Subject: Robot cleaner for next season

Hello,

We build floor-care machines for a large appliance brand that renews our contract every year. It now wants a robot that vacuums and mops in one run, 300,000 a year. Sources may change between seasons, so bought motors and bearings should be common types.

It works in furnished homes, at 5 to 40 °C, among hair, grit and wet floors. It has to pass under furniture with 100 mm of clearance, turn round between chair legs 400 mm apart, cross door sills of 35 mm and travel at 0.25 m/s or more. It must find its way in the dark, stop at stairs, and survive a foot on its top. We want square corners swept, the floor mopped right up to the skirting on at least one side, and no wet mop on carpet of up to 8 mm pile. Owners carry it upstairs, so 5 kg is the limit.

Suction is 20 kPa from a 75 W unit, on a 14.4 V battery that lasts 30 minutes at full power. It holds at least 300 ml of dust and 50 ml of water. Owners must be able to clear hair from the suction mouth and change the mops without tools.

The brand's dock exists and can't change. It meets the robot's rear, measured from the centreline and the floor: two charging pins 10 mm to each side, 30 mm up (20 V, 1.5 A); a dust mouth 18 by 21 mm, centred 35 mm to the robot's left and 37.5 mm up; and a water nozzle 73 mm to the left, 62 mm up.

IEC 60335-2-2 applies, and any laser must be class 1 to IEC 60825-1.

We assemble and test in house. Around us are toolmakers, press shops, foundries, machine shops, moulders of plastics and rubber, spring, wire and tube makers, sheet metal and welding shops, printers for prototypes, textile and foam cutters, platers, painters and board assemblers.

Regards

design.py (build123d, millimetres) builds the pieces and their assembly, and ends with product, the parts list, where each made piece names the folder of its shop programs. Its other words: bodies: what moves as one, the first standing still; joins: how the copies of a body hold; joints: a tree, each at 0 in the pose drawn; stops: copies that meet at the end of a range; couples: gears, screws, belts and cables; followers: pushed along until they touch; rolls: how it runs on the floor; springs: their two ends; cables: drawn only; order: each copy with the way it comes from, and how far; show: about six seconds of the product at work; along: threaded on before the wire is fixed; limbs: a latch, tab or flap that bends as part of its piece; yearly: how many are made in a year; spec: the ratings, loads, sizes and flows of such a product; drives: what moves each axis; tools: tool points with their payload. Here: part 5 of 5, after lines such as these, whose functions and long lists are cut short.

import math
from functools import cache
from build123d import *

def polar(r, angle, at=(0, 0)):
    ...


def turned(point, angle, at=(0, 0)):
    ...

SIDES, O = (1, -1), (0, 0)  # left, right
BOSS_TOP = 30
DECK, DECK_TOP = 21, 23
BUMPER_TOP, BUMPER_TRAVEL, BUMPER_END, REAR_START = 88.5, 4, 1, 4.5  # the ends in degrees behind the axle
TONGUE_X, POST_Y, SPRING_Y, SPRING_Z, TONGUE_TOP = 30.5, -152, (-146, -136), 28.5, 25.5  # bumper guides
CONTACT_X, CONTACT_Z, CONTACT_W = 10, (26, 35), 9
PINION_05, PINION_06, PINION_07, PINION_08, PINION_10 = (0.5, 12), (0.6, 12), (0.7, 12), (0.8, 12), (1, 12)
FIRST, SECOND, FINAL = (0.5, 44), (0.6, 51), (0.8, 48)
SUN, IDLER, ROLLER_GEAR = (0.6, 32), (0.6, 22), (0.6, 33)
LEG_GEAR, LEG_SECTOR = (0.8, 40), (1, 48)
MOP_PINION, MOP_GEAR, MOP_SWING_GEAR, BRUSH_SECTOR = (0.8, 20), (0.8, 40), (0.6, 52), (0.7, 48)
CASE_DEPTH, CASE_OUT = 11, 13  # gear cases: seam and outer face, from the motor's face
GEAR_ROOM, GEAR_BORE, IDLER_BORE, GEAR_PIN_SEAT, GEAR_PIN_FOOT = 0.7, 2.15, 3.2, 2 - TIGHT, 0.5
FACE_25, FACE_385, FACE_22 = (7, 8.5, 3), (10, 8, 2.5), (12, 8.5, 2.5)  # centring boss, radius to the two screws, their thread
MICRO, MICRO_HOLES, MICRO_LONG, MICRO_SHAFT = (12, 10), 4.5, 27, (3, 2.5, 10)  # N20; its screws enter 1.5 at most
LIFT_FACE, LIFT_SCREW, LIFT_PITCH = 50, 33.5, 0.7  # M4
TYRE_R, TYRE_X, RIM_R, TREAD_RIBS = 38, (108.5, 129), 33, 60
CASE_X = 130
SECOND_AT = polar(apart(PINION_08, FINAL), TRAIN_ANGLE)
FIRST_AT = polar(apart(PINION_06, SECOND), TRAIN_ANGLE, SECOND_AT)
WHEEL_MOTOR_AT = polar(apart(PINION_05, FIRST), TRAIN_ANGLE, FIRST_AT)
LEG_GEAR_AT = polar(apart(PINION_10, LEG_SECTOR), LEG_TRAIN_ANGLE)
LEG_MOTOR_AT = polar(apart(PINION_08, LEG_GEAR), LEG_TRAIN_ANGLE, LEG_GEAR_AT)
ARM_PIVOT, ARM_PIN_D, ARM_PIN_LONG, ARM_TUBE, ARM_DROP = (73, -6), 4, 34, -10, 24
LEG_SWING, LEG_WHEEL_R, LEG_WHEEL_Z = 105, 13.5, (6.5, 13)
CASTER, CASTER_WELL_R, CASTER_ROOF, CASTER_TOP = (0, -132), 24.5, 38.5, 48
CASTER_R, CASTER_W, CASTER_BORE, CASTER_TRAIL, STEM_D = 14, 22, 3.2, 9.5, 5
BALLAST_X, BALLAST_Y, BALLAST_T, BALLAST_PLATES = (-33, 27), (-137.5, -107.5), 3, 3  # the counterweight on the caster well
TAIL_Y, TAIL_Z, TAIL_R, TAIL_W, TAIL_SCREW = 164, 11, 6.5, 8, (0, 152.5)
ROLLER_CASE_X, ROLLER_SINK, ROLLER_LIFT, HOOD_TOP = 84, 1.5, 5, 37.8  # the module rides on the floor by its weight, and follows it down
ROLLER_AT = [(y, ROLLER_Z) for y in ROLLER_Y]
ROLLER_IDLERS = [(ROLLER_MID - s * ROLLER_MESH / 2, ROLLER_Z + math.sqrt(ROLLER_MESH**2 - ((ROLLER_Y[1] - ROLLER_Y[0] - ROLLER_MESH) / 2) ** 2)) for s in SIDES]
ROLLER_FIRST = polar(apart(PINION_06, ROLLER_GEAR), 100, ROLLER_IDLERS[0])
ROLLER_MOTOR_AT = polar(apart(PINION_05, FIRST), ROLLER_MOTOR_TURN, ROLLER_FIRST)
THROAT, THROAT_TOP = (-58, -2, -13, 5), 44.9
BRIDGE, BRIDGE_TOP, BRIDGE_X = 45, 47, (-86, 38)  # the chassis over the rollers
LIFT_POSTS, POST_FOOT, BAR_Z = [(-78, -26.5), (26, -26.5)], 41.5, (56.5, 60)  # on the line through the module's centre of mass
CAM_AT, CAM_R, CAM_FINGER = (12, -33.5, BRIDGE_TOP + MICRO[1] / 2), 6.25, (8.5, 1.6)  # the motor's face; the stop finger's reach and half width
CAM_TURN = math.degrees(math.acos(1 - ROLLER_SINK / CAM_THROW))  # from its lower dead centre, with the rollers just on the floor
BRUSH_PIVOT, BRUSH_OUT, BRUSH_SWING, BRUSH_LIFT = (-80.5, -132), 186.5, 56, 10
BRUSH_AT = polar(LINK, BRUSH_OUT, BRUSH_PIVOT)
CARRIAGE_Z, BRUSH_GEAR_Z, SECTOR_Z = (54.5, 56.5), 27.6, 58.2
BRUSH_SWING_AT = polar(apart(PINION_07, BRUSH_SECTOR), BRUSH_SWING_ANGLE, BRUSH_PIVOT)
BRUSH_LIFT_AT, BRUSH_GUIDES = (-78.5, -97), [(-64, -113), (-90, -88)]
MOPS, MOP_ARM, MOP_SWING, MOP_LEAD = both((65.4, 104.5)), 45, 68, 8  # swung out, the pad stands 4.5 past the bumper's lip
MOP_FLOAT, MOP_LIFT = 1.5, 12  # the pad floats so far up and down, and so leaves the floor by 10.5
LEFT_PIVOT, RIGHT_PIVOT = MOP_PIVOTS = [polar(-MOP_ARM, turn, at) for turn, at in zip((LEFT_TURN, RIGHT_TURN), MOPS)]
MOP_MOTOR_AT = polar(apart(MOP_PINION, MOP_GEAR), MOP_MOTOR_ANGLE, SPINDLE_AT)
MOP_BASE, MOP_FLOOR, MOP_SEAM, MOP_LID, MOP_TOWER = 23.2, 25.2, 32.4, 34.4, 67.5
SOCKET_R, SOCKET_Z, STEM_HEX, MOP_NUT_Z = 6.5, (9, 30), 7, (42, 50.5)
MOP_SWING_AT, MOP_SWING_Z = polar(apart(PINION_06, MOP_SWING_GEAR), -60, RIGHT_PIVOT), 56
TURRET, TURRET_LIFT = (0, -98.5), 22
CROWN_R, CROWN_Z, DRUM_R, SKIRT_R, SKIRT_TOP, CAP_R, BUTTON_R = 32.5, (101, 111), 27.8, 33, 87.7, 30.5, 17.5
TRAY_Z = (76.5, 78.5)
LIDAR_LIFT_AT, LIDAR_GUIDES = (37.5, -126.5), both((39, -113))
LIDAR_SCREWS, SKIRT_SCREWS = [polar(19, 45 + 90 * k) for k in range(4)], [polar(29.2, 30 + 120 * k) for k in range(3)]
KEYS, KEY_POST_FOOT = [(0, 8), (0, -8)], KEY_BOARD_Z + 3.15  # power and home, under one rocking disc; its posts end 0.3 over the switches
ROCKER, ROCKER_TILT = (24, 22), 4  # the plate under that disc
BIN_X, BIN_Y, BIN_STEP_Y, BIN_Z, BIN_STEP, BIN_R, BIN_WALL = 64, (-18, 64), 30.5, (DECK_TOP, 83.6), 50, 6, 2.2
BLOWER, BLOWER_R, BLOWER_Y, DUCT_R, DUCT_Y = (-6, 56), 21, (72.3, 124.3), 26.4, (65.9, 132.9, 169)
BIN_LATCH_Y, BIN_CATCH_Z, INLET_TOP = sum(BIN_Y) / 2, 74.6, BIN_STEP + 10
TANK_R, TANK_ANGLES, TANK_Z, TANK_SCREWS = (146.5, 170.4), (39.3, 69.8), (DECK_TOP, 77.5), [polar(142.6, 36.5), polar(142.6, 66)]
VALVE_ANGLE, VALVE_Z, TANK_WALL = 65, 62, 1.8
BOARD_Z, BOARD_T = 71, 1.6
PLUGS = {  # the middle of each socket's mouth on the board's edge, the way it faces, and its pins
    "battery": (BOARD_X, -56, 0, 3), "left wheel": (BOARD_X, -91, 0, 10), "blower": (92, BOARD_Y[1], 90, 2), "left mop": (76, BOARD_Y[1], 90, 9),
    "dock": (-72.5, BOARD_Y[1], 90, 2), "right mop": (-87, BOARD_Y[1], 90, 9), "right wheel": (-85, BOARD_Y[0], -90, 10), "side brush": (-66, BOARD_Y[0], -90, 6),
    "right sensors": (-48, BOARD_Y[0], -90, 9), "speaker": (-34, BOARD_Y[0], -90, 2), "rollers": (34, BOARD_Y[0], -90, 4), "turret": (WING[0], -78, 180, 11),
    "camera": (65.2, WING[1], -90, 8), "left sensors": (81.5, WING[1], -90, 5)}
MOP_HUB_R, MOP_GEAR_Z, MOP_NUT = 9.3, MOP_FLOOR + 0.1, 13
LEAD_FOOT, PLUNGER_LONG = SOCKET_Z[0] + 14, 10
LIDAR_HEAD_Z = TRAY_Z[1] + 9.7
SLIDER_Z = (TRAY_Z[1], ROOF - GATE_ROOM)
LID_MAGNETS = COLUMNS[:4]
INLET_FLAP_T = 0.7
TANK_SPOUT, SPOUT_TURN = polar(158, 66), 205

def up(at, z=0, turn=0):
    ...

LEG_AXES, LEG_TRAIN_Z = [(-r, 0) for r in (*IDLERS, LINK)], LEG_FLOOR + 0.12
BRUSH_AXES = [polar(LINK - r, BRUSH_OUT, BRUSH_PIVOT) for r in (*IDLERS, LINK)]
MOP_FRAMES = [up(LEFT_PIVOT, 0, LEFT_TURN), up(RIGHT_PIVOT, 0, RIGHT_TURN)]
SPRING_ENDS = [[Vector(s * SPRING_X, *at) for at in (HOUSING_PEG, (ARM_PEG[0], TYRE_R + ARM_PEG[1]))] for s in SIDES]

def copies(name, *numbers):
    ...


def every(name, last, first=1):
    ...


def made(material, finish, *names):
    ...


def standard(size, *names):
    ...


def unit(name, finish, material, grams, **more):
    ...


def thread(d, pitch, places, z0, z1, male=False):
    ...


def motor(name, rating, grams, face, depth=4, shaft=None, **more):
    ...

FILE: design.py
def micro(name, rating, **more):
    return motor(name, rating, 8.5, (4, MICRO_HOLES, 1.6), 2.5, **more)


def lead_screw(hand):
    name = f"lead screw Tr8x8 {hand.lower()} hand with hexagon insert nut"
    ends = thread(3, 0.5, [O], MOP_NUT_Z[1], MOP_NUT_Z[1] - 7) + thread(4, 0.7, [O], LEAD_FOOT, LEAD_FOOT + PLUNGER_LONG)
    return {f"{hand} lead screw": unit(name, "stainless steel", "stainless steel 304", 9, threads=ends), f"{hand} lead nut": unit(name, "brass", "brass", 7)}


def pinion(gear, bore):
    return {"bought": f"brass motor pinion, module {gear[0]}, {gear[1]} teeth, {bore} bore", "finish": "brass", "material": "brass"}


def knurled(d, length):
    return {"bought": f"knurled pin {d} x {length}, straight knurl at one end", "finish": "steel", "material": "hardened steel"}


BLACK, SATIN, GLOSS, GREY, WHITE = "#1c1c1d plastic", "#29292b paint", "#0b0b0c plastic", "#3c3c3e plastic", "#e8e6df plastic"
RUBBER, AMBER, CHAMPAGNE, FROSTED = "#202020 rubber", "#c98f3c plastic", "#d6cbb8 aluminium", "#8e8e90 plastic"
LIDAR, FAN = "time-of-flight lidar scanner with brushless motor, 5 V 1.5 W, 360 rpm", "brushless blower motor 14.4 V 75 W, 20 kPa, with driver"
PLUNGER = "spring plunger M4 x 10 with head and flat foot, stroke 3, 1.5 to 3.5 N"
PIECES = {
    **made("PC-ABS", BLACK, "Chassis", "Bumper", "Bumper strip", "Rear wall", "Crown", "Roller guard"),
    **made("PC-ABS", SATIN, "Lid"),
    **made("ABS", BLACK, "Top shell", "Bottom cover", "Window frame", "Tail fairing", "Roller hood", "Pump strap", "Motor clamp", "Mop holder"),
    **made("ABS", "clear", "Bin", "Bin lid"),
    **made("PC", GLOSS, "Turret window", "Camera face", "Laser pane"),
    **made("PC", FROSTED, "Light ring"),
    **made("ABS", GREY, "Blower duct", "Exhaust nozzle", "Chute"),
    **made("ABS", WHITE, "Tank", "Tank lid"),
    **made("PA6-GF30", BLACK, *(f"{hand} {name}" for hand in ("Left", "Right") for name in ("arm", "leg hood", "wheel housing")), "Roller case", "Roller core", "Lift bar", "Mop case", "Mop case cover"),
    **made("zinc", "#1c1c1d paint", "Left leg", "Right leg", "Left leg cover", "Right leg cover", "Caster fork"),
    **made("zinc", "zinc", "Camera bracket"),  # metal, so that heat and creep don't shift the lasers against the camera
    **made("PA6", BLACK, "Wheel", "Leg wheel", "Brush arm", "Brush arm cover"),
    **made("acetal (POM)", BLACK, "Caster wheel", "Tail roller", "Brush spindle", "Mop socket", "Lidar tray", "Brush carriage"),
    **made("acetal (POM)", WHITE, "First gear", "Idler", "Roller idler", "Mop gear", "Brush sector", "Lift cam", "Lift slider"),
    **made("PA6", WHITE, "Second gear", "Sun gear", "Roller gear"),
    **made("sintered steel", "steel", "Final gear", "Leg gear", "Leg pinion", "Leg sun gear", "Leg idler", "Swing pinion", "Mop pinion", "Mop swing gear"),
    **made("case-hardening steel 16MnCr5", "steel", "Leg wheel pinion"),
    **made("TPU", RUBBER, "Tyre", "Leg tyre", "Rear sleeve", "Brush hub"),
    **made("TPU", AMBER, "Front sleeve"),
    **made("TPE", RUBBER, "Suction seal", "Floor lip", "Bin seal", "Inlet flap", "Blower mount"),
    **made("rubber EPDM", RUBBER, "Bin flap"),
    **made("foam", "#303030 foam", "Inlet gasket", "Chute gasket", "Muffler", "Battery pad"),
    **made("fabric", "#c4c4c4 fabric", "Mop pad"),
    **made("aluminium 5052-H32", CHAMPAGNE, "Turret cap", "Touch key"),
    **made("aluminium 5052-H32", "aluminium", "Heat spreader"),
    **made("galvanised steel DX51D", "zinc steel", "Motor plate", "Ballast plate"),
    **made("steel DC01", "blackened steel", "Arm plate", "Roller case plate"),
    **made("phosphor bronze", "nickel", "Charging contact"),
    **made("cold-heading steel C10C", "blackened steel", "Axle", "Leg axle", "Caster stem"),
    **made("spring steel", "steel", "Suspension spring", "Bumper spring", "Turret spring"),
    **made("FR4", "green", "Main board", "Key board"),
    **standard("TAPPING 2.9x8", "Lock screw", "Clamp screw", "Plate screw", "Chute screw", "Tank screw", "Pump screw", "Board screw", "Housing screw", "Tab screw"),
    **standard("TAPPING 2.9x9.5", "Cover screw", "Rear wall screw", "Top screw", "Tail screw", "Pivot screw", "Duct screw"),
    **standard("TAPPING 2.9x13", "Arm screw", "Camera screw"), **standard("TAPPING 2.9x16", "Ballast screw"), **standard("TAPPING 2.9x25", "Post screw"),
    **standard("TAPPING 2.2x4.5", "Short strip screw"),
    **standard("TAPPING 2.2x6.5", "Leg screw", "Roller case screw", "Brush arm screw", "Mop case screw", "Skirt screw", "Strip screw", "Bumper screw", "Contact screw", "Key board screw"),
    **standard("TAPPING 2.2x9.5", "Sector screw", "Brush screw"),
    # The metric screws have a patch of thread locker, which their standard's name leaves out
    **standard("ISO7045 M1.6x3", "Micro screw"), **standard("ISO7045 M2x6", "Lidar screw"), **standard("ISO7045 M2.5x5", "Leg motor screw", "Roller motor screw"),
    **standard("ISO7045 M3x5", "Motor screw"), **standard("ISO7045 M3x6", "Spindle screw"), **standard("ISO7045 M3x8", "Wheel screw"),
    "Gear pin": knurled(2, CASE_OUT - GEAR_PIN_FOOT), "Tail pin": knurled(2, 16), "Leg gear pin": knurled(3, 12), "Caster pin": knurled(3, 28),
    "Arm pin": unit(f"grooved clevis pin {ARM_PIN_D} x {ARM_PIN_LONG}", "stainless steel", "stainless steel 304", 3.6), **standard("DIN6799 3.2", "Pin clip"),
    "Motor pinion": pinion(PINION_05, "2 mm D"), "Roller pinion": pinion(PINION_05, "2.3 mm round"), **dict.fromkeys(("Brush pinion", "Mop swing pinion"), pinion(PINION_06, "3 mm D")),
    **standard("BEARING 686", "Bearing inner", "Bearing outer"), **standard("MAGNET 6x2", "Magnet"), **standard("MAGNET 5x3", "Mop magnet"), **standard("ORING 12.5x1.6", "Drag ring"), **standard("ORING 4x1", "Stem ring"),
    "Guide rod": unit("ground shaft 3 h6 x 61.5", "stainless steel", "stainless steel 304", 3.4),
    "Bumper washer": unit("large washer 2.2 x 7 x 0.5", "zinc steel", "steel", 0.1),
    "Wide washer": unit("large washer 3.2 x 11 x 0.8", "zinc steel", "steel", 0.5),
    "Lift post": unit("round spacer M3 x 15, bore 3.2, outside 6", WHITE, "PA6", 0.4),
    **motor("Wheel motor", "DC motor 370, 14.4 V 4700 rpm, 1.6 A stall, with Hall encoder", 58, FACE_25),
    **motor("Roller motor", "DC motor 385, 14.4 V 12000 rpm 15 W", 80, FACE_385),
    **motor("Leg motor", "planetary gear motor 22 mm, 14.4 V 110 rpm 0.25 N m, with Hall encoder", 88, FACE_22),
    **motor("Mop motor", "brushless spur gear motor 25 x 49, 2430 frame, 14.4 V 370 rpm 0.13 N m, with driver and tacho", 80, FACE_25),
    **micro("Cam motor", "gear motor N20, 12 V 60 rpm 0.1 N m"),
    **micro("Mop swing motor", "gear motor N20, 12 V 60 rpm 0.1 N m"),
    **micro("Brush swing motor", "gear motor N20, 12 V 300 rpm 0.025 N m"),  # geared low enough to be turned back when the arm is knocked
    **micro("Brush motor", "gear motor N20, 12 V 500 rpm 0.014 N m"),
    **micro("Lift motor", "gear motor N20, 12 V 1000 rpm, with M4 lead screw", shaft="Lift screw", threads=thread(4, LIFT_PITCH, [O], 1.2, LIFT_SCREW, male=True)),
    **lead_screw("Left"), **lead_screw("Right"),
    "Slip ring": unit("tolerance ring 11 x 12 x 3, torque limiter, slips at 0.6 N m", "stainless steel", "stainless spring steel 301", 0.3),
    "Plunger body": unit(PLUNGER, "stainless steel", "stainless steel 304", 0.8, threads=thread(4, 0.7, [O], 0, PLUNGER_LONG, male=True)),
    "Plunger pin": unit(PLUNGER, "stainless steel", "stainless steel 420", 0.3),
    "Lidar base": unit(LIDAR, BLACK, "ABS", 32, threads=thread(2, 0.4, LIDAR_SCREWS, TRAY_Z[1], TRAY_Z[1] + 5)),
    "Lidar head": unit(LIDAR, BLACK, "ABS", 16),
    "Blower": unit(FAN, BLACK, "PBT-GF30", 150),
    "Impeller": unit(FAN, "aluminium", "aluminium", 20),
    "Pump": unit("peristaltic water pump, two channels, 12 V 1.5 W", WHITE, "PP", 24),  # its rollers shut the hoses at rest, so the tank can't siphon
    "Refill valve": unit("duckbill check valve 6 mm", GREY, "silicone", 0.3),
    "Dip tube": {"bought": "elbow hose connector 3 mm with dip tube", "finish": WHITE, "material": "PP"},
    "Vent elbow": {"bought": "elbow hose connector 3 mm", "finish": WHITE, "material": "PP"},  # its hose vents the tank, and leads an overflow out onto the left mop
    "Level sensor": unit("capacitive liquid level sensor 3.3 V, self-adhesive", BLACK, "ABS", 1.5),
    "Filter": unit("pleated filter cassette E11 with face gasket", WHITE, "paper", 9),
    "Bristle row": unit("nylon bristle strip", "#151515 plastic", "PA6", 1),
    "Tuft": unit("nylon bristle tuft", "#6a6a6c plastic", "PA6", 0.4),
    "Battery": unit("lithium-ion pack 4S2P 18650, 14.4 V 6400 mAh, with protection board, thermistor, fuse and latching socket", "#2a5caa plastic", "lithium cells", 400),
    "Processor": {"bought": "vision processor with memory, BGA 15 x 15, 2 W", "finish": BLACK, "material": "epoxy"},
    "Thermal pad": {"bought": "thermal adhesive tape 15 x 15 x 0.5", "finish": WHITE, "material": "acrylic"},
    "Speaker": unit("speaker 28 mm 8 ohm 2 W", BLACK, "steel", 7),
    "Camera": unit("colour and infrared camera module with projector, 3.3 V", "#34363a plastic", "glass", 9),
    "Lamp": unit("white LED module 3.3 V 0.3 W", WHITE, "PC", 1),
    "Line laser": unit("infrared line laser module 3.3 V 0.1 W", GLOSS, "PC", 3),
    "Wall sensor": unit("time-of-flight wall sensor 3.3 V", GLOSS, "PC", 3),
    "Cliff sensor": unit("infrared cliff sensor 3.3 V", GLOSS, "PC", 2),
    "Carpet sensor": unit("ultrasonic carpet sensor 300 kHz 3.3 V", GREY, "aluminium", 4),
    "Optical switch": unit("light-convergent optical switch 3.3 V, trips at 6 mm on any colour", BLACK, "PC", 0.4),  # the bumper comes from 7.7 to 4.6, a leg motor from 20 to 4
}
PIECES["Bin flap"]["flexible"] = PIECES["Bristle row"]["flexible"] = PIECES["Tuft"]["flexible"] = True

X, Y, Z = [1, 0, 0], [0, 1, 0], [0, 0, 1]
back = lambda way: [-v for v in way]
DOWN = back(Z)
BODIES, JOINTS, COUPLES, DRIVES, STOPS, SPRINGS, JOINS = {"chassis": ["Chassis-1"]}, [], [], [], [], [], []


def link(name, on, members, at, axis, kind="hinge", **more):
    """A body, and the joint of the same name that moves it."""
    BODIES[name] = members
    JOINTS.append({"name": name, "type": kind, "on": on, "moves": name, "at": list(at), "axis": axis, **more})


def geared(name, on, members, at, axis, drive, mate, own_teeth, mate_teeth):
    """A body whose first copy meshes with mate."""
    link(name, on, members, at, axis)
    COUPLES.append({"follows": name, "drive": drive, "ratio": -mate_teeth[1] / own_teeth[1], "between": [members[0], mate]})


def driven(joint, stator, rotor, rated, peak, speed, **more):
    DRIVES.append({"joint": joint, "by": [stator, rotor], "rated": rated, "peak": peak, "speed": speed, **more})


def joined(how, base, *others):
    JOINS.extend([other, base, how] for other in others)


def idlers(name, on, pieces, sun, places, axis):
    """Three idlers that follow a sun gear; gives the last one's joint and copy."""
    drive, mate, ring = sun
    for k, (piece, at) in enumerate(zip(pieces, places), 1):
        geared(f"{name} idler {k}", on, [piece], at, axis, drive, mate, IDLER, ring)
        drive, mate, ring = f"{name} idler {k}", piece, IDLER
    return drive, mate


def lifted(name, n, nut, at):
    link(f"{name} screw", "chassis", [f"Lift screw-{n}"], (*at, LIFT_FACE), Z)
    COUPLES.append({"follows": f"{name} screw", "drive": name, "ratio": -360 / LIFT_PITCH, "between": [f"Lift screw-{n}", nut]})
    driven(name, f"Lift motor-{n}", f"Lift screw-{n}", 10, 30, 11.5)


for n, (s, hand) in enumerate(zip(SIDES, ("Left", "Right")), 1):
    name, one, two = hand.lower(), lambda piece: f"{piece}-{n}", lambda piece: copies(piece, 2 * n - 1, 2 * n)
    axis_at = lambda at: (s * CASE_X, at[0], TYRE_R + at[1])
    arm, wheel, leg = f"{name} suspension", f"{name} wheel", f"{name} leg"
    link(arm, "chassis", [f"{hand} arm-1", one("Arm plate"), f"{hand} leg hood-1", *every("Arm screw", 3 * n, 3 * n - 2), *two("Bearing outer"), *two("Gear pin"), one("Wheel motor"), *two("Motor screw"),
                          one("Leg motor"), *two("Leg motor screw"), one("Leg gear pin")], axis_at(ARM_PIVOT), X, range=[0, ARM_DROP], lifted=True)  # drops on a sill or when the robot is picked up
    STOPS += [{"joint": arm, "at": 0, "between": [f"{hand} arm-1", f"{hand} wheel housing-1"]}, {"joint": arm, "at": ARM_DROP, "between": [f"{hand} arm-1", "Chassis-1"]}]
    SPRINGS.append({"copy": one("Suspension spring"), "from": ["chassis", list(SPRING_ENDS[n - 1][0])], "to": [arm, list(SPRING_ENDS[n - 1][1])]})
    link(wheel, arm, [*map(one, ("Wheel", "Tyre", "Wheel screw", "Axle", "Final gear", "Leg sun gear")), *two("Bearing inner")], axis_at(O), X)
    geared(f"{wheel} second gear", arm, [one("Second gear")], axis_at(SECOND_AT), X, wheel, one("Final gear"), PINION_08, FINAL)
    geared(f"{wheel} first gear", arm, [one("First gear")], axis_at(FIRST_AT), X, f"{wheel} second gear", one("Second gear"), PINION_06, SECOND)
    geared(f"{wheel} rotor", arm, [one("Motor pinion"), one("Wheel motor shaft")], axis_at(WHEEL_MOTOR_AT), X, f"{wheel} first gear", one("First gear"), PINION_05, FIRST)
    driven(wheel, one("Wheel motor"), one("Wheel motor shaft"), 0.3, 0.7, 450)
    link(leg, arm, [f"{hand} leg-1", f"{hand} leg cover-1", *two("Leg screw")], axis_at(O), X, range=[0, LEG_SWING], lifted=True)  # the leg itself lifts the robot, by pressing on the floor
    STOPS += [{"joint": leg, "at": 0, "between": [f"{hand} leg cover-1", f"{hand} leg hood-1"]}]
    geared(f"{leg} gear", arm, [one("Leg gear")], axis_at(LEG_GEAR_AT), X, leg, f"{hand} leg-1", PINION_10, LEG_SECTOR)
    geared(f"{leg} rotor", arm, [one("Leg pinion"), one("Leg motor shaft")], axis_at(LEG_MOTOR_AT), X, f"{leg} gear", one("Leg gear"), PINION_08, LEG_GEAR)
    driven(leg, one("Leg motor"), one("Leg motor shaft"), 2.8, 4, 50)  # 13.3 to 1; the peak is the bridge's current limit
    last = idlers(leg, leg, every("Leg idler", 3 * n, 3 * n - 2), (wheel, one("Leg sun gear"), SUN), [axis_at(at) for at in LEG_AXES[:3]], X)  # they follow the wheel's turn less the leg's
    geared(f"{leg} wheel", leg, [*map(one, ("Leg wheel pinion", "Leg axle", "Leg wheel", "Leg tyre"))], axis_at(LEG_AXES[3]), X, *last, PINION_06, IDLER)
    joined("press", f"{hand} arm-1", *two("Bearing outer"), *two("Gear pin"))
    joined("press", one("Arm plate"), one("Leg gear pin"))
    joined("press", one("Axle"), *two("Bearing inner"))
    for shaft, gear in (("Axle", "Final gear"), ("Wheel motor shaft", "Motor pinion"), ("Leg motor shaft", "Leg pinion"), ("Leg axle", "Leg wheel pinion")):
        joined("glue", one(shaft), one(gear))  # retaining compound; flats carry the torque
    joined("press", one("Leg axle"), one("Leg wheel"))
    joined("overmould", one("Wheel"), one("Tyre"))
    joined("overmould", one("Leg wheel"), one("Leg tyre"))
    joined("snap", one("Arm pin"), one("Pin clip"))
    joined("glue", "Chassis-1", one("Optical switch"))

link("caster", "chassis", ["Caster fork-1", "Caster stem-1", "Stem ring-1", "Caster pin-1"], (*CASTER, CASTER_ROOF), Z)
link("caster wheel", "caster", ["Caster wheel-1"], (0, CASTER[1] + CASTER_TRAIL, CASTER_R), X)
link("tail roller", "chassis", ["Tail roller-1"], (0, TAIL_Y, TAIL_Z), X)
joined("press", "Caster fork-1", "Caster stem-1", "Caster pin-1")
joined("press", "Tail fairing-1", "Tail pin-1")

link("bumper", "chassis", ["Bumper-1", "Bumper strip-1", *every("Strip screw", 5), "Short strip screw-1", "Window frame-1", *every("Laser pane", 2), "Wall sensor-1"], (0, POST_Y, TONGUE_TOP), Y, "slide", range=[0, BUMPER_TRAVEL])
STOPS += [{"joint": "bumper", "at": at, "between": ["Bumper strip-1", "Chassis-1"]} for at in (0, BUMPER_TRAVEL)]
SPRINGS += [{"copy": f"Bumper spring-{n}", "from": ["bumper", [s * TONGUE_X, SPRING_Y[0], SPRING_Z]], "to": ["chassis", [s * TONGUE_X, SPRING_Y[1], SPRING_Z]]} for n, s in enumerate(SIDES, 1)]
joined("glue", "Bumper-1", "Window frame-1", "Wall sensor-1")
joined("glue", "Window frame-1", *every("Laser pane", 2))

in_case = lambda at: (ROLLER_CASE_X, *at)
link("roller lift", "chassis", ["Roller hood-1", "Roller guard-1", "Floor lip-1", "Roller case-1", "Roller case plate-1", *every("Roller case screw", 3), *every("Tab screw", 2), "Roller motor-1", *every("Roller motor screw", 2),
                                *every("Bearing outer", 8, 5), *every("Gear pin", 7, 5), *every("Lift post", 2), *every("Post screw", 2), "Lift bar-1"], (*LIFT_POSTS[0], BRIDGE), Z, "slide", range=[-ROLLER_SINK, ROLLER_LIFT])
link("roller cam", "chassis", ["Lift cam-1", "Cam motor shaft-1"], CAM_AT, Y, range=[-CAM_TURN, 180 - CAM_TURN])  # in work it stands at its lower end, and the module floats
STOPS += [{"joint": "roller cam", "at": at - CAM_TURN, "between": ["Lift cam-1", "Chassis-1"]} for at in (0, 180)]
STOPS += [{"joint": "roller lift", "at": -ROLLER_SINK, "between": ["Lift bar-1", "Chassis-1"]}, {"joint": "roller lift", "at": ROLLER_LIFT, "between": ["Roller hood-1", "Chassis-1"]}]
driven("roller cam", "Cam motor-1", "Cam motor shaft-1", 0.1, 0.1, 360)  # the bridge's current limit holds it to its rated torque; lifting takes 0.03
link("rollers", "roller lift", ["Roller gear-1", "Axle-3", *copies("Bearing inner", 5, 6), "Roller core-1", "Front sleeve-1"], in_case(ROLLER_AT[0]), X)
geared("front roller idler", "roller lift", ["Roller idler-1"], in_case(ROLLER_IDLERS[0]), X, "rollers", "Roller gear-1", ROLLER_GEAR, ROLLER_GEAR)
geared("rear roller idler", "roller lift", ["Roller idler-2"], in_case(ROLLER_IDLERS[1]), X, "front roller idler", "Roller idler-1", ROLLER_GEAR, ROLLER_GEAR)
geared("rear roller", "roller lift", ["Roller gear-2", "Axle-4", *copies("Bearing inner", 7, 8), "Roller core-2", "Rear sleeve-1", *every("Bristle row", 2)], in_case(ROLLER_AT[1]), X, "rear roller idler", "Roller idler-2", ROLLER_GEAR, ROLLER_GEAR)
geared("roller first gear", "roller lift", ["First gear-3"], in_case(ROLLER_FIRST), X, "front roller idler", "Roller idler-1", PINION_06, ROLLER_GEAR)
geared("roller rotor", "roller lift", ["Roller pinion-1", "Roller motor shaft-1"], in_case(ROLLER_MOTOR_AT), X, "roller first gear", "First gear-3", PINION_05, FIRST)
driven("rollers", "Roller motor-1", "Roller motor shaft-1", 0.1, 0.2, 7100)  # the peak is the bridge's current limit
joined("press", "Roller case-1", *every("Bearing outer", 8, 5), *every("Gear pin", 7, 5))
for n, sleeve in enumerate(("Front sleeve-1", "Rear sleeve-1"), 1):
    joined("press", f"Axle-{n + 2}", *copies("Bearing inner", 2 * n + 3, 2 * n + 4), f"Roller gear-{n}", f"Roller core-{n}")  # the core is a light push fit on the hexagon; the guard's saddle keeps it on
    joined("overmould", f"Roller core-{n}", sleeve)
joined("glue", "Rear sleeve-1", *every("Bristle row", 2))
joined("press", "Roller motor shaft-1", "Roller pinion-1")
joined("press", "Cam motor shaft-1", "Lift cam-1")
joined("snap", "Roller hood-1", "Roller guard-1")
joined("glue", "Roller guard-1", "Floor lip-1")

in_arm = lambda at: (*at, BRUSH_GEAR_Z)
link("brush lift", "chassis", ["Brush carriage-1", "Brush swing motor-1", *copies("Micro screw", 7, 8)], (*BRUSH_GUIDES[0], CARRIAGE_Z[0]), Z, "slide", range=[0, BRUSH_LIFT], after={"brush swing": -BRUSH_SWING})
lifted("brush lift", 2, "Brush carriage-1", BRUSH_LIFT_AT)
link("brush swing", "brush lift", ["Brush arm-1", "Brush arm cover-1", *every("Brush arm screw", 4), "Brush sector-1", *every("Sector screw", 2), "Brush motor-1", *copies("Micro screw", 9, 10)], in_arm(BRUSH_PIVOT), Z, range=[-BRUSH_SWING, 0])
STOPS += [{"joint": "brush swing", "at": at, "between": ["Brush sector-1", "Brush carriage-1"]} for at in (-BRUSH_SWING, 0)]
geared("brush swing rotor", "brush lift", ["Swing pinion-1", "Brush swing motor shaft-1"], (*BRUSH_SWING_AT, SECTOR_Z), Z, "brush swing", "Brush sector-1", PINION_07, BRUSH_SECTOR)
driven("brush swing", "Brush swing motor-1", "Brush swing motor shaft-1", 0.09, 0.36, 450)
link("side brush", "brush swing", ["Brush spindle-1", "Sun gear-1", "Brush hub-1", *every("Tuft", 3), "Brush screw-1"], in_arm(BRUSH_AT), Z)
last = idlers("brush", "brush swing", every("Idler", 3), ("side brush", "Sun gear-1", SUN), [in_arm(at) for at in BRUSH_AXES[:3]], Z)
geared("brush rotor", "brush swing", ["Brush pinion-1", "Brush motor shaft-1"], in_arm(BRUSH_PIVOT), Z, *last, PINION_06, IDLER)
driven("side brush", "Brush motor-1", "Brush motor shaft-1", 0.03, 0.1, 1125)
joined("press", "Brush spindle-1", "Sun gear-1")
joined("glue", "Brush motor shaft-1", "Brush pinion-1")
joined("glue", "Brush swing motor shaft-1", "Swing pinion-1")
JOINS += [["Brush hub-1", tuft_copy, "overmould"] for tuft_copy in every("Tuft", 3)]

MOP_TURNS = MOP_LIFT / MOP_LEAD * 360
link("mop swing", "chassis", ["Mop case-2", "Mop case cover-2", *copies("Mop case screw", 3, 4), "Mop motor-2", *copies("Motor screw", 7, 8), "Drag ring-2", "Slip ring-1", "Mop swing gear-1"], (*RIGHT_PIVOT, MOP_BASE), Z, range=[0, MOP_SWING])
STOPS += [{"joint": "mop swing", "at": at, "between": ["Mop case-2", "Chassis-1"]} for at in (0, MOP_SWING)]
geared("mop swing rotor", "chassis", ["Mop swing pinion-1", "Mop swing motor shaft-1"], (*MOP_SWING_AT, MOP_SWING_Z), Z, "mop swing", "Mop swing gear-1", PINION_06, MOP_SWING_GEAR)
driven("mop swing", "Mop swing motor-1", "Mop swing motor shaft-1", 0.41, 0.6, 83)  # 4.33 to 1; at the peak the ring slips, and the mop gives way to a knock
joined("glue", "Mop swing motor shaft-1", "Mop swing pinion-1")
joined("press", "Slip ring-1", "Mop case-2", "Mop swing gear-1")
for n, (s, hand, on) in enumerate(zip(SIDES, ("Left", "Right"), ("chassis", "mop swing")), 1):
    mop, one, at = f"{hand.lower()} mop", lambda piece: f"{piece}-{n}", (*MOPS[n - 1], MOP_GEAR_Z)
    link(mop, on, [one("Mop gear"), f"{hand} lead nut-1"], at, Z)
    geared(f"{mop} rotor", on, [one("Mop pinion"), one("Mop motor shaft")], (MOP_FRAMES[n - 1] * up(MOP_MOTOR_AT, MOP_GEAR_Z)).position, Z, mop, one("Mop gear"), MOP_PINION, MOP_GEAR)
    link(f"{mop} lift", mop, [f"{hand} lead screw-1", *map(one, ("Mop socket", "Wide washer", "Spindle screw", "Plunger body"))], at, Z, "screw", pitch=-s * MOP_LEAD, range=sorted((0, -s * MOP_TURNS)),
         holds_by=[one("Drag ring"), one("Mop socket")])  # the O-ring drags on the socket, so the nut screws it up when the motor reverses
    STOPS += [{"joint": f"{mop} lift", "at": 0, "between": [one("Wide washer"), f"{hand} lead nut-1"]}, {"joint": f"{mop} lift", "at": -s * MOP_TURNS, "between": [one("Mop socket"), f"{hand} lead nut-1"]}]
    link(f"{mop} float", f"{mop} lift", [*map(one, ("Mop holder", "Mop pad", "Mop magnet", "Plunger pin"))], at, Z, "slide", range=[-MOP_FLOAT, MOP_FLOAT], lifted=True, holds_by="load")  # the plunger's spring presses it on the floor
    STOPS.extend({"joint": f"{mop} float", "at": end * MOP_FLOAT, "between": [one("Plunger pin"), one("Plunger body")]} for end in (-1, 1))
    driven(mop, one("Mop motor"), one("Mop motor shaft"), 0.24, 0.6, 1110)
    joined("overmould", f"{hand} lead nut-1", one("Mop gear"))
    joined("glue", one("Mop motor shaft"), one("Mop pinion"))
    joined("glue", one("Mop holder"), one("Mop magnet"))
    joined("magnet", one("Plunger pin"), one("Mop magnet"))
    joined("glue", one("Mop holder"), one("Mop pad"))

link("lidar lift", "chassis", ["Lift slider-1"], (*LIDAR_GUIDES[0], SLIDER_Z[0]), Z, "slide", range=[-TURRET_LIFT, 0])
lifted("lidar lift", 1, "Lift slider-1", LIDAR_LIFT_AT)
link("turret", "chassis", ["Lidar tray-1", "Lidar base-1", *every("Lidar screw", 4), "Turret window-1", *every("Skirt screw", 3), "Crown-1", "Key board-1", *every("Key board screw", 2), "Light ring-1", "Turret cap-1", "Touch key-1", *every("Turret spring", 2)],
     (*TURRET, TRAY_Z[0]), Z, "slide", range=[-TURRET_LIFT, 0])
STOPS += [{"joint": "turret", "at": 0, "between": ["Lidar tray-1", "Lift slider-1"]}, {"joint": "turret", "at": -TURRET_LIFT, "between": ["Lidar tray-1", "Chassis-1"]}]
SPRINGS += [{"copy": f"Turret spring-{n}", "from": ["chassis", [*at, DECK_TOP]], "to": ["turret", [*at, TRAY_Z[0]]]} for n, at in enumerate(LIDAR_GUIDES, 1)]
link("lidar", "turret", ["Lidar head-1"], (*TURRET, LIDAR_HEAD_Z), Z)
driven("lidar", "Lidar base-1", "Lidar head-1", 0.002, 0.005, 2160)
joined("glue", "Crown-1", "Light ring-1")
joined("glue", "Light ring-1", "Turret cap-1", "Touch key-1")

link("blower", "chassis", ["Impeller-1"], (BLOWER[0], BLOWER_Y[0], BLOWER[1]), Y)
driven("blower", "Blower-1", "Impeller-1", 0.006, 0.008, 540000)
joined("press", "Chassis-1", *every("Guide rod", 4))
joined("snap", "Chassis-1", "Suction seal-1")
joined("glue", "Chassis-1", *every("Cliff sensor", 4), "Carpet sensor-1")
joined("glue", "Camera face-1", "Camera-1", "Lamp-1")
joined("glue", "Camera bracket-1", "Camera-1", *every("Line laser", 2))  # with an adhesive that conducts heat
joined("glue", "Top shell-1", "Speaker-1", *copies("Optical switch", 3, 4))
joined("glue", "Lid-1", *every("Magnet", 4))
for n, at in enumerate(LID_MAGNETS, 1):
    joined("magnet", f"Top screw-{n}", f"Magnet-{n}")
joined("rests", "Chassis-1", "Bin-1")
joined("overmould", "Bin lid-1", "Bin seal-1")
joined("press", "Bin-1", "Bin seal-1")
joined("snap", "Bin-1", "Bin lid-1")
joined("glue", "Bin-1", "Bin flap-1", "Inlet flap-1")
joined("glue", "Chute-1", *every("Chute gasket", 2))
joined("glue", "Blower duct-1", "Inlet gasket-1")
joined("press", "Blower duct-1", *every("Blower mount", 2), "Exhaust nozzle-1")
joined("press", "Blower-1", *every("Blower mount", 2))
joined("press", "Exhaust nozzle-1", "Muffler-1")
joined("weld", "Tank-1", "Tank lid-1")  # ultrasonic
joined("press", "Tank lid-1", "Dip tube-1", "Vent elbow-1")
joined("glue", "Tank-1", "Level sensor-1")
joined("press", "Tank-1", "Refill valve-1")
joined("glue", "Chassis-1", "Battery pad-1")
joined("solder", "Main board-1", "Processor-1")
joined("glue", "Thermal pad-1", "Processor-1", "Heat spreader-1")


def put(way, travel, *names):
    return {"put": list(names), "from": list(way), "travel": travel}


def each(way, travel, *names):
    return [put(way, travel, name) for name in names]


def group(name, first, *steps):
    return {"group": name, "steps": [{"put": list(first)}, *steps]}


def moulded_on(name):
    return {"put": [name], "in_place": "poured"}


def bearing(n):
    return f"Bearing inner-{n}", f"Bearing outer-{n}"


def wheel_module(n, hand, out):
    one, two, inward = lambda piece: f"{piece}-{n}", lambda piece: copies(piece, 2 * n - 1, 2 * n), back(out)
    return [
        group(f"{hand} tyred wheel", [one("Wheel")], moulded_on(one("Tyre"))),
        group(f"{hand} small wheel", [one("Leg wheel")], moulded_on(one("Leg tyre")), put(inward, 30, one("Leg axle"))),
        group(f"{hand} leg", [f"{hand} leg-1"], put(inward, 20, f"@{hand} small wheel"),
              *each(out, 20, one("Leg sun gear"), *every("Leg idler", 3 * n, 3 * n - 2), one("Leg wheel pinion"), f"{hand} leg cover-1"), put(out, 20, *two("Leg screw"))),
        group(f"{hand} leg drive", [one("Arm plate")], put(inward, 20, one("Leg motor"), one("Leg motor shaft")), put(out, 20, *two("Leg motor screw"), one("Leg gear pin"))),
        group(f"{hand} axle", [one("Axle")], put(out, 30, *bearing(2 * n))),  # on the bench; the second bearing goes on by both its rings, with the axle's end and the case on the anvil
        group(f"{hand} wheel module", [f"{hand} arm-1"], put(out, 40, f"@{hand} axle"), put(inward, 20, *bearing(2 * n - 1)), put(out, 20, *two("Gear pin")),
              put(inward, 20, one("Wheel motor"), one("Wheel motor shaft")), put(out, 20, *two("Motor screw")),
              *each(out, 30, one("Motor pinion"), one("First gear"), one("Final gear"), one("Second gear")), put(out, 70, f"@{hand} leg drive"),
              *each(out, 30, f"@{hand} leg", one("Leg gear"), one("Leg pinion"), f"{hand} leg hood-1"), put(out, 20, *every("Arm screw", 3 * n, 3 * n - 2)),
              put(inward, 30, f"@{hand} tyred wheel"), put(inward, 20, one("Wheel screw"))),
        put(Z, 110, f"@{hand} wheel module"), put(out, 50, one("Arm pin")), put(Z, 20, one("Pin clip"))]


def wheel_housing(n, hand):
    return [put(Z, 80, f"{hand} wheel housing-1"), put(Z, 70, *every("Housing screw", 3 * n, 3 * n - 2)), put(Z, 50, f"Suspension spring-{n}")]


def mop_module(n, hand):
    one, two = lambda piece: f"{piece}-{n}", lambda piece, first=0: copies(piece, first + 2 * n - 1, first + 2 * n)
    return [
        group(f"{hand} mop cover", [one("Mop case cover")], put(Z, 20, one("Mop motor"), one("Mop motor shaft")), put(DOWN, 20, *two("Motor screw", 4)), put(DOWN, 20, one("Mop pinion"))),
        group(f"{hand} mop spindle", [one("Mop gear")], put(Z, 20, f"{hand} lead nut-1", f"{hand} lead screw-1"),  # the gear is moulded round the nut, and the screw run in afterwards
              *each(Z, 20, one("Wide washer"), one("Spindle screw")), put(DOWN, 30, one("Mop socket")), put(DOWN, 30, one("Plunger body"), one("Plunger pin"))),
        group(f"{hand} mop drive", [one("Mop case")], put(Z, 20, one("Drag ring")), *each(Z, 50, f"@{hand} mop spindle", f"@{hand} mop cover"), put(Z, 50, *two("Mop case screw"))),
        put(Z, 80, f"@{hand} mop drive")]


def plated_motor(n, stator, rotor, *steps):
    return [group(f"{stator} on its plate", [f"Motor plate-{n}"], put(DOWN, 40, stator, rotor), put(Z, 40, *copies("Micro screw", 2 * n - 1, 2 * n)), *steps),
            put(Z, 70, f"@{stator} on its plate"), put(Z, 60, *copies("Plate screw", 2 * n - 1, 2 * n))]


ORDER = [
    {"put": ["Chassis-1"]}, put(Z, 70, *every("Guide rod", 4), *every("Cliff sensor", 4), *copies("Optical switch", 1, 2)), put(Z, 50, "Suction seal-1"), put(DOWN, 40, "Battery pad-1", "Carpet sensor-1"),
    group("caster", ["Caster fork-1"], put(DOWN, 30, "Caster wheel-1"), put(X, 40, "Caster pin-1"), *each(Z, 30, "Caster stem-1", "Stem ring-1")), put(DOWN, 50, "@caster"),
    *each(Z, 50, *every("Ballast plate", BALLAST_PLATES)), put(Z, 50, *every("Ballast screw", 2)),
    group("front roller", ["Roller core-1"], moulded_on("Front sleeve-1")),
    group("rear roller", ["Roller core-2"], moulded_on("Rear sleeve-1"), {"put": every("Bristle row", 2), "in_place": "threaded"}),  # planted by a tufting machine
    group("front shaft", ["Axle-3"], put(X, 20, *bearing(6))), group("rear shaft", ["Axle-4"], put(X, 20, *bearing(8))),
    group("roller drive", ["Roller case-1"], *each(X, 50, "@front shaft", "@rear shaft"), put(back(X), 30, *bearing(5)), put(back(X), 30, *bearing(7)), put(X, 20, *every("Gear pin", 7, 5)),
          put(back(X), 20, "Roller motor-1", "Roller motor shaft-1"), put(X, 20, *every("Roller motor screw", 2)),
          *each(X, 20, "Roller gear-1", "Roller idler-1", "Roller idler-2", "Roller gear-2", "Roller pinion-1", "First gear-3", "Roller case plate-1"), put(X, 20, *every("Roller case screw", 3))),
    group("roller head", ["Roller hood-1"], put(X, 50, "@roller drive"), put(Z, 40, *every("Tab screw", 2)), *({"put": [roller], "path": [[-16.9, 0, 0], [0, 0, -45]]} for roller in ("@front roller", "@rear roller"))),
    put(DOWN, 70, "@roller head"),
    group("cam drive", ["Cam motor-1", "Cam motor shaft-1"], put(Y, 20, "Lift cam-1")), *each(Z, 50, "@cam drive", "Motor clamp-1"), put(Z, 50, *every("Clamp screw", 2)),
    put(Z, 50, *every("Lift post", 2)), put(Z, 50, "Lift bar-1"), put(Z, 60, *every("Post screw", 2)),
    *mop_module(1, "Left"), put(Z, 60, "Lock screw-1"), *mop_module(2, "Right"),
    *wheel_module(1, "Left", X), *wheel_module(2, "Right", back(X)),
    *plated_motor(3, "Mop swing motor-1", "Mop swing motor shaft-1", put(Z, 20, "Mop swing pinion-1")),
    put(Z, 40, "Slip ring-1"), {"put": ["Mop swing gear-1"], "path": [[0, 0, 3.3], [0, 7, 0], [0, 0, 30]]}, put(Z, 60, *copies("Wide washer", 3, 4)), put(Z, 60, *every("Pivot screw", 2)),
    *plated_motor(2, "Lift motor-2", "Lift screw-2"), *plated_motor(1, "Lift motor-1", "Lift screw-1"),
    group("brush arm", ["Brush arm-1"], put(Z, 40, "Brush motor-1", "Brush motor shaft-1"), put(DOWN, 20, *copies("Micro screw", 9, 10)),
          *each(DOWN, 20, "Brush pinion-1", *every("Idler", 3), "Sun gear-1", "Brush spindle-1", "Brush arm cover-1"), put(DOWN, 20, *every("Brush arm screw", 4))),
    group("side brush drive", ["Brush carriage-1"], put(DOWN, 20, "Brush swing motor-1", "Brush swing motor shaft-1"), put(Z, 20, *copies("Micro screw", 7, 8)), put(DOWN, 40, "@brush arm"),
          *each(Z, 20, "Brush sector-1", "Swing pinion-1"), put(Z, 20, *every("Sector screw", 2))),
    put(Z, 80, "@side brush drive"),
    group("turret", ["Lidar tray-1"], put(Z, 20, "Lidar base-1", "Lidar head-1"), put(DOWN, 20, *every("Lidar screw", 4)), put(Z, 30, "Turret window-1"), put(DOWN, 20, *every("Skirt screw", 3)),
          *each(Z, 20, "Crown-1", "Key board-1"), put(Z, 20, *every("Key board screw", 2)), *each(Z, 20, "Light ring-1", "Turret cap-1", "Touch key-1")),
    put(Z, 70, *every("Turret spring", 2)), *each(Z, 40, "@turret", "Lift slider-1"),
    put(Z, 70, *every("Charging contact", 2)), put(Z, 70, *every("Contact screw", 2)), group("chute", ["Chute-1"], put(back(Y), 10, "Chute gasket-1"), put(Y, 10, "Chute gasket-2")), put(Z, 70, "@chute"), put(Z, 70, *every("Chute screw", 3)),
    *each(Z, 70, "Pump-1", "Pump strap-1"), put(Z, 70, *every("Pump screw", 2)),
    group("tank", ["Tank-1"], *each(Z, 60, "Tank lid-1", "Dip tube-1", "Vent elbow-1"), put((*polar(1, TANK_ANGLES[0] - 90), 0), 10, "Level sensor-1")), put(Z, 70, "@tank"), put(Z, 70, *every("Tank screw", 2)),
    group("mounted blower", ["Blower-1", "Impeller-1"], put(back(Y), 20, "Blower mount-1"), put(Y, 20, "Blower mount-2")),
    group("exhaust", ["Exhaust nozzle-1"], put(Y, 20, "Muffler-1")),
    group("suction unit", ["Blower duct-1"], put(back(Y), 10, "Inlet gasket-1"), *each(Y, 70, "@mounted blower", "@exhaust")), put(Z, 70, "@suction unit"), put(Z, 40, *every("Duct screw", 2)),
    put(Y, 40, "Rear wall-1"), put(DOWN, 30, *every("Rear wall screw", 6)), put((*polar(1, VALVE_ANGLE), 0), 20, "Refill valve-1"),
    group("bumper", ["Bumper-1"], put(DOWN, 30, "Bumper strip-1"), put(DOWN, 30, *every("Strip screw", 5), "Short strip screw-1"), put(X, 15, "Wall sensor-1")),
    put(Z, 100, "@bumper"), put(Z, 70, *every("Bumper washer", 2)), put(Z, 70, *every("Bumper screw", 2)), put(Z, 70, *every("Bumper spring", 2)),
    *wheel_housing(1, "Left"), *wheel_housing(2, "Right"),
    group("camera", ["Camera face-1"], put(Y, 20, "Camera-1", "Lamp-1"), put(Y, 30, "Camera bracket-1"), put(Z, 20, *every("Line laser", 2))),
    put(back(Y), 50, "@camera"), put(Z, 60, *every("Camera screw", 2)), group("window", ["Window frame-1"], put(Y, 20, *every("Laser pane", 2))), put(back(Y), 30, "@window"),
    group("main board", ["Main board-1"], *each(Z, 10, "Processor-1", "Thermal pad-1", "Heat spreader-1")), put(Z, 30, "@main board"), put(Z, 30, *every("Board screw", 6)),
    group("top shell", ["Top shell-1"], put(DOWN, 20, "Speaker-1", *copies("Optical switch", 3, 4))), put(Z, 50, "@top shell"), put(Z, 30, *every("Top screw", 6)),
    put(DOWN, 50, "Battery-1"), put(DOWN, 30, "Bottom cover-1"), put(DOWN, 30, *every("Cover screw", 7)),
    group("side brush", every("Tuft", 3), moulded_on("Brush hub-1")), group("guard", ["Roller guard-1"], put(DOWN, 10, "Floor lip-1")),
    *each(DOWN, 30, "@side brush", "Brush screw-1", "@guard"),
    group("tail", ["Tail fairing-1"], put(DOWN, 20, "Tail roller-1"), put(X, 30, "Tail pin-1")), *each(DOWN, 30, "@tail", "Tail screw-1"),
    *(step for n in (1, 2) for step in (group(f"mop {n}", [f"Mop holder-{n}"], put(Z, 20, f"Mop magnet-{n}"), put(DOWN, 20, f"Mop pad-{n}")), put(DOWN, 30, f"@mop {n}"))),
    group("bin lid", ["Bin lid-1"], moulded_on("Bin seal-1")), group("bin", ["Bin-1"], *each(Z, 60, "Inlet flap-1", "Filter-1", "@bin lid"), put(Y, 10, "Bin flap-1")), put(Z, 70, "@bin"),
    group("lid", ["Lid-1"], put(DOWN, 10, *every("Magnet", 4))), put(Z, 40, "@lid"),
]


def cable(d, leaves, points, arrives, on="chassis", carried=1, finish="black rubber", aside=0):
    """A smooth run through the points, or that far beside them; the last ones are carried by the body that it reaches."""
    steps = [(step := Vector(b) - Vector(a)) / step.length**2 for a, b in zip(points, points[1:])]
    ways = [way.normalized() for way in (Vector(leaves), *(a + b for a, b in zip(steps, steps[1:])), Vector(arrives))]
    bodies = ["chassis"] * (len(points) - carried) + [on] * carried
    beside, through = ways[0].cross(Vector(Z)), []
    for body, at, way in zip(bodies, points, ways):
        beside = (beside - way * beside.dot(way)).normalized()
        through.append([body, list(Vector(at) + beside * aside), list(way)])
    return {"d": d, "finish": finish, "through": through}


def lead(plug, aside, d, points, arrives, on="chassis", carried=1):
    """A red and a black wire, side by side, from one of the main board's sockets; signal cores run with them."""
    *mouth, angle, _ = PLUGS[plug]
    start = (*turned((0, aside), angle, mouth), BOARD_Z + BOARD_T + 2)
    return [cable(d, (*polar(1, angle), 0), [start, *points], arrives, on, carried, finish, s * d / 2) for s, finish in zip(SIDES, ("#b3261e plastic", "black rubber"))]


# Rails
#   14.4 V, 10 A: the pack, through the battery socket, the board's fuse and its main switch. The power key or the dock turns the switch on; off, the robot draws under 0.1 mA
#   20 V, 1.5 A: the dock, through the contacts and the dock socket to the BQ24650 charger, which feeds the pack ahead of the main switch and needs no controller
#   5 V, 2 A: step-down converter, for the lidar and the speaker's amplifier
#   3.3 V, 2 A: step-down converter, for processor, radio, motion controller, camera, lamp, lasers, encoders, switches and sensors
# Motors, each on its own DRV8231A bridge (3.7 A peak), with the current limit that sets its peak torque, and the socket that reaches it
#   wheel motors (0.56 A) and leg motors (0.47 A) with their encoders: left wheel, right wheel | roller motor (2 A) and cam motor (0.15 A): rollers
#   brush, brush swing and brush lift motors (0.29 A): side brush | mop swing motor and pump (0.29 A): right mop | lidar lift motor (0.29 A): turret
#   The controller reads each bridge's current. It homes legs, cam, swings and lifts by it on their stops, and cuts off a jammed roller or brush within 0.2 s.
#   The 12 V motors and the pump run at 70% duty at most.
#   The mop motors (1.3 A) have their own drivers, with power, speed, direction and tacho lines: left mop, right mop
#   The blower (5.2 A) has its own driver: its power comes from the blower socket, its speed and tacho lines from the left mop socket. The lidar drives its own head.
# Inputs of the motion controller
#   drop switches and side cliff sensors: left wheel, right wheel | front cliff sensors, bump switches, lasers, carpet and wall sensors: left sensors, right sensors
#   power and home keys: turret | level sensor: left mop. There are no brakes: a bridge shorts its motor. A key, a cliff or a wheel that hangs free stops all bridges.
# Inputs of the processor
#   lidar, with its enable line, and microphone: turret | camera, on USB, and lamp: camera
CABLES = [
    *lead("battery", 0, 2, [(111, -75, 67), (75, -88, 52), (73, -85.3, 33)], DOWN),  # battery
    *lead("turret", 2, 1, [(41, -80, 73), (38, -78, 70), (36, -75, 67), (33.5, -68, 63), (29, -61, 62), (9.5, -72.5, 75.5), (6.5, -74, 77), (5, -81, 82.5)], back(Y), "turret", 3),  # lidar
    *lead("turret", -6, 0.8, [(27, -62, 67), (11, -67, 75), (-1, -75, 77.5), (-4, -76, 84), (0, -75.1, 104.8)], Z, "turret", 4),  # keys
    cable(3, back(X), [(-72, 143, 35), (-98, 135, 66), (-35, 98, 64), (-76, 132, 30)], DOWN, finish="clear"),  # hose, pump to right mop
    cable(3, (-0.9, -0.4, 0), [(58, 141.5, 81), (-17, 147, 80), (-88, 139, 67), (-72, 139.5, 29)], X, finish="clear"),  # hose, tank to pump
    cable(3, back(X), [(-72, 146.5, 29), (-87, 143, 41), (-76, 137, 59), (-2.5, 163, 37.5), (41, 136, 64), (43, 110, 54), (102, 74, 30)], DOWN, finish="clear"),  # hose, pump to left mop
    cable(3, (-0.3, -0.9, 0), [(111.5, 104, 81), (108, 95, 80.5), (104, 88, 74), (107.5, 93, 30)], DOWN, finish="clear"),  # hose, overflow
    *lead("blower", 0, 1.7, [(67, 65, 64), (16, 98, 56)], back(X)),  # blower
    *lead("left mop", -1, 0.8, [(67.5, 66, 68), (16, 101.5, 56)], back(X)),  # blower's speed and tacho
    *lead("left wheel", 7, 1.2, [(108, -74, 74), (103, -40, 73), (95, 56, 52.5)], X, "left suspension"),  # left wheel motor
    *lead("left wheel", 2, 1.2, [(109, -70, 64), (104, -45, 75), (90, 37, 74.5)], X, "left suspension"),  # left leg motor
    *lead("right wheel", 7, 1.2, [(-89, -71, 61), (-90, 8, 44), (-95, 58, 35.5)], back(X), "right suspension"),  # right wheel motor
    *lead("right wheel", 2, 1.2, [(-96, -69, 66), (-99, -54, 63), (-76.5, 31, 70), (-80, 35, 67), (-90, 45.5, 62.5)], back(X), "right suspension"),  # right leg motor
    *lead("rollers", 2, 1.2, [(30, -70, 65), (27, -65, 60), (44, -43, 61.5)], X, "roller lift"),  # roller motor
    *lead("rollers", -2, 0.9, [(27, -69, 71), (12, -59, 53)], DOWN),  # cam motor
    *lead("left mop", 4, 1.2, [(77, 44, 79), (84.5, 87.5, 81.5)], (0.4, 0.9, 0)),  # left mop motor
    *lead("left mop", -6, 0.8, [(113, 70, 80), (124, 99, 72.5)], DOWN),  # level sensor
    *lead("right mop", -5, 1.2, [(-80, 38, 78), (-87, 68, 79), (-64.5, 79, 81.5)], (0.9, 0.4, 0), "mop swing"),  # right mop motor, in a bow over the pivot
    *lead("right mop", 6, 0.9, [(-94, 21, 43), (-81, 55, 25), (-76, 48.5, 24.5)], back(Y)),  # mop swing motor
    *lead("right mop", 2, 0.9, [(-61, 68, 80), (-47, 72, 78), (-40, 129, 68), (-34, 143, 31)], back(X)),  # pump
    *lead("side brush", -4, 0.9, [(-72, -88, 76), (-80.5, -133, 61.5)], DOWN, "brush swing"),  # brush motor
    *lead("side brush", 4, 0.9, [(-44, -101, 59), (-58.5, -128, 29)], (-1, -0.2, 0), "brush lift"),  # brush swing motor
    *lead("side brush", 0, 0.9, [(-101, -98, 51), (-83, -108, 51), (-78, -104, 25), (-78.5, -98, 24.5)], Y),  # brush lift motor
    *lead("turret", 9, 0.9, [(40, -93, 68), (47, -101.5, 57.5), (32.5, -110.5, 50), (29.5, -117, 40), (30, -125, 26), (36.5, -126.5, 24.5)], X),  # lidar lift motor
    lead("dock", -1.7, 1.4, [(-76, 17, 73), (-73, 62, 68), (-66, 67, 65), (-43, 71, 55), (-38, 74, 51), (-22, 110, 27), (-21, 134, 28), (-8, 143, 31), (1, 145, 30), (CONTACT_X, 156, 26.5)], Y)[0],  # dock plus
    lead("dock", 1.7, 1.4, [(-76, 19, 78), (-70, 64, 82), (-37, 75, 74), (-35, 111, 46), (-CONTACT_X, 156, 26.5)], Y)[1],  # dock minus
    *lead("camera", -3, 1.2, [(4, -146, 68), (0, -161, 48.5)], back(Y)),  # camera
    *lead("camera", 3, 0.8, [(5, -146, 68), (0, -161, 57.5)], back(Y)),  # lamp
    *lead("left sensors", -3, 0.8, [(66, -133, 67), (62.5, -144.5, 51)], DOWN),  # left laser
    *lead("left sensors", 0, 0.8, [(56, -137, 41), (51, -147, 23.5)], DOWN),  # left front cliff sensor
    *lead("left sensors", 3, 0.8, [(76, -137, 76), (99.5, -127, 80)], Z),  # left bump switch
    *lead("right sensors", 3, 0.8, [(-53, -130, 73), (-62.5, -144.5, 51)], DOWN),  # right laser
    *lead("right sensors", 0, 0.8, [(-49, -101, 60), (-51, -147, 23.5)], DOWN),  # right front cliff sensor
    *lead("right sensors", 6, 0.8, [(-45, -113, 48), (-40, -128.5, 24.5)], DOWN),  # carpet sensor
    *lead("right sensors", -3, 0.8, [(-69, -95, 70), (-99.5, -127, 80)], Z),  # right bump switch
    *lead("right sensors", -6, 0.8, [(-143, -60, 73), (-164, -40, 61)], DOWN, "bumper"),  # wall sensor
    *lead("speaker", 0, 0.8, [(-91, -83, 61), (-118, -94, 76.5)], Z),  # speaker
    *lead("left wheel", -2, 0.8, [(96, -7, 62), (95, 32.5, 35.5)], X),  # left drop switch
    *lead("right wheel", -2, 0.8, [(-89, -63, 54), (-88, -46, 54), (-95, 32.5, 35.5)], back(X)),  # right drop switch
    *lead("left wheel", -7, 0.8, [(129, -77, 67), (160, -40, 53), (161, -1, 26.5)], DOWN),  # left side cliff sensor
    *lead("right wheel", -7, 0.8, [(-132, -89, 66), (-161, -1, 26.5)], DOWN),  # right side cliff sensor
]

product = {
    "name": "Robot vacuum and mop",
    "yearly": 300000,
    "pieces": PIECES,
    "bodies": BODIES,
    "joins": JOINS,
    "joints": JOINTS,
    "stops": STOPS,
    "couples": COUPLES,
    "followers": [{"joint": "roller lift", "between": ["Lift bar-1", "Lift cam-1"], "toward": -1}, {"joint": "turret", "between": ["Lidar tray-1", "Lift slider-1"], "toward": 1}],
    "limbs": [{"name": "inlet flap", "of": "Inlet flap-1", "box": [[THROAT[0] - 2, THROAT[2], INLET_TOP - 0.5], [THROAT[1] + 2, THROAT[3] + 2, INLET_TOP + 2]],
               "at": [sum(THROAT[:2]) / 2, THROAT[2], INLET_TOP + INLET_FLAP_T / 2], "axis": X, "range": [0, 60]},
              {"name": "keys", "of": "Light ring-1", "with": ["Touch key-1"], "at": [*TURRET, CROWN_Z[1] - 1.3], "axis": X, "range": [-ROCKER_TILT, ROCKER_TILT],
               "box": [[TURRET[0] + s * (ROCKER[0] + 1) / 2, TURRET[1] + s * (ROCKER[1] + 1) / 2, z] for s, z in ((-1, KEY_POST_FOOT - 0.5), (1, CROWN_Z[1]))]}],
    "springs": SPRINGS,
    "drives": DRIVES,
    "tools": [{"on": "Bin-1", "at": [0, BIN_STEP_Y, BIN_STEP], "payload_kg": 0.2}],
    "rolls": {"along": back(Y), "wheels": [["left wheel", "Tyre-1"], ["right wheel", "Tyre-2"], ["caster wheel", "Caster wheel-1"]]},
    "cables": CABLES,
    "order": ORDER,
    "show": [
        {"move": {"roll": 200, "rollers": 1440, "side brush": 790, "left mop": -540, "right mop": 540, "lidar": 720, "blower": 1440, "mop swing": MOP_SWING}, "seconds": 2.4, "steady": True},
        {"move": {"left leg": LEG_SWING, "right leg": LEG_SWING, "roller cam": 180 - CAM_TURN, "mop swing": 0, "left mop lift": -MOP_TURNS, "right mop lift": MOP_TURNS}, "seconds": 1.4},
        {"move": {"left leg": 0, "right leg": 0}, "seconds": 1},
        {"move": {"brush swing": -BRUSH_SWING, "lidar lift": -TURRET_LIFT}, "seconds": 1},
        {"move": {"brush lift": 4}, "seconds": 0.6},
    ],
    "spec": {"size": [None, None, CROWN_Z[1]], "grams": 4530, "volts": 14.4, "watts": 75, "flows": [
        {"of": "air", "bar": 0.2, "in": [sum(THROAT[:2]) / 2, sum(THROAT[2:]) / 2, HOOD_TOP + 4], "out": [BLOWER[0], BIN_Y[1] - 16, BLOWER[1]], "open": {"inlet flap": 60}, "bore": 14},
        {"of": "water", "bar": 0.01, "in": [*polar(sum(TANK_R) / 2, sum(TANK_ANGLES) / 2), BOSS_TOP], "out": [*polar(5, SPOUT_TURN, TANK_SPOUT), TANK_Z[1] + 3.6], "bore": 1.2}]},
}
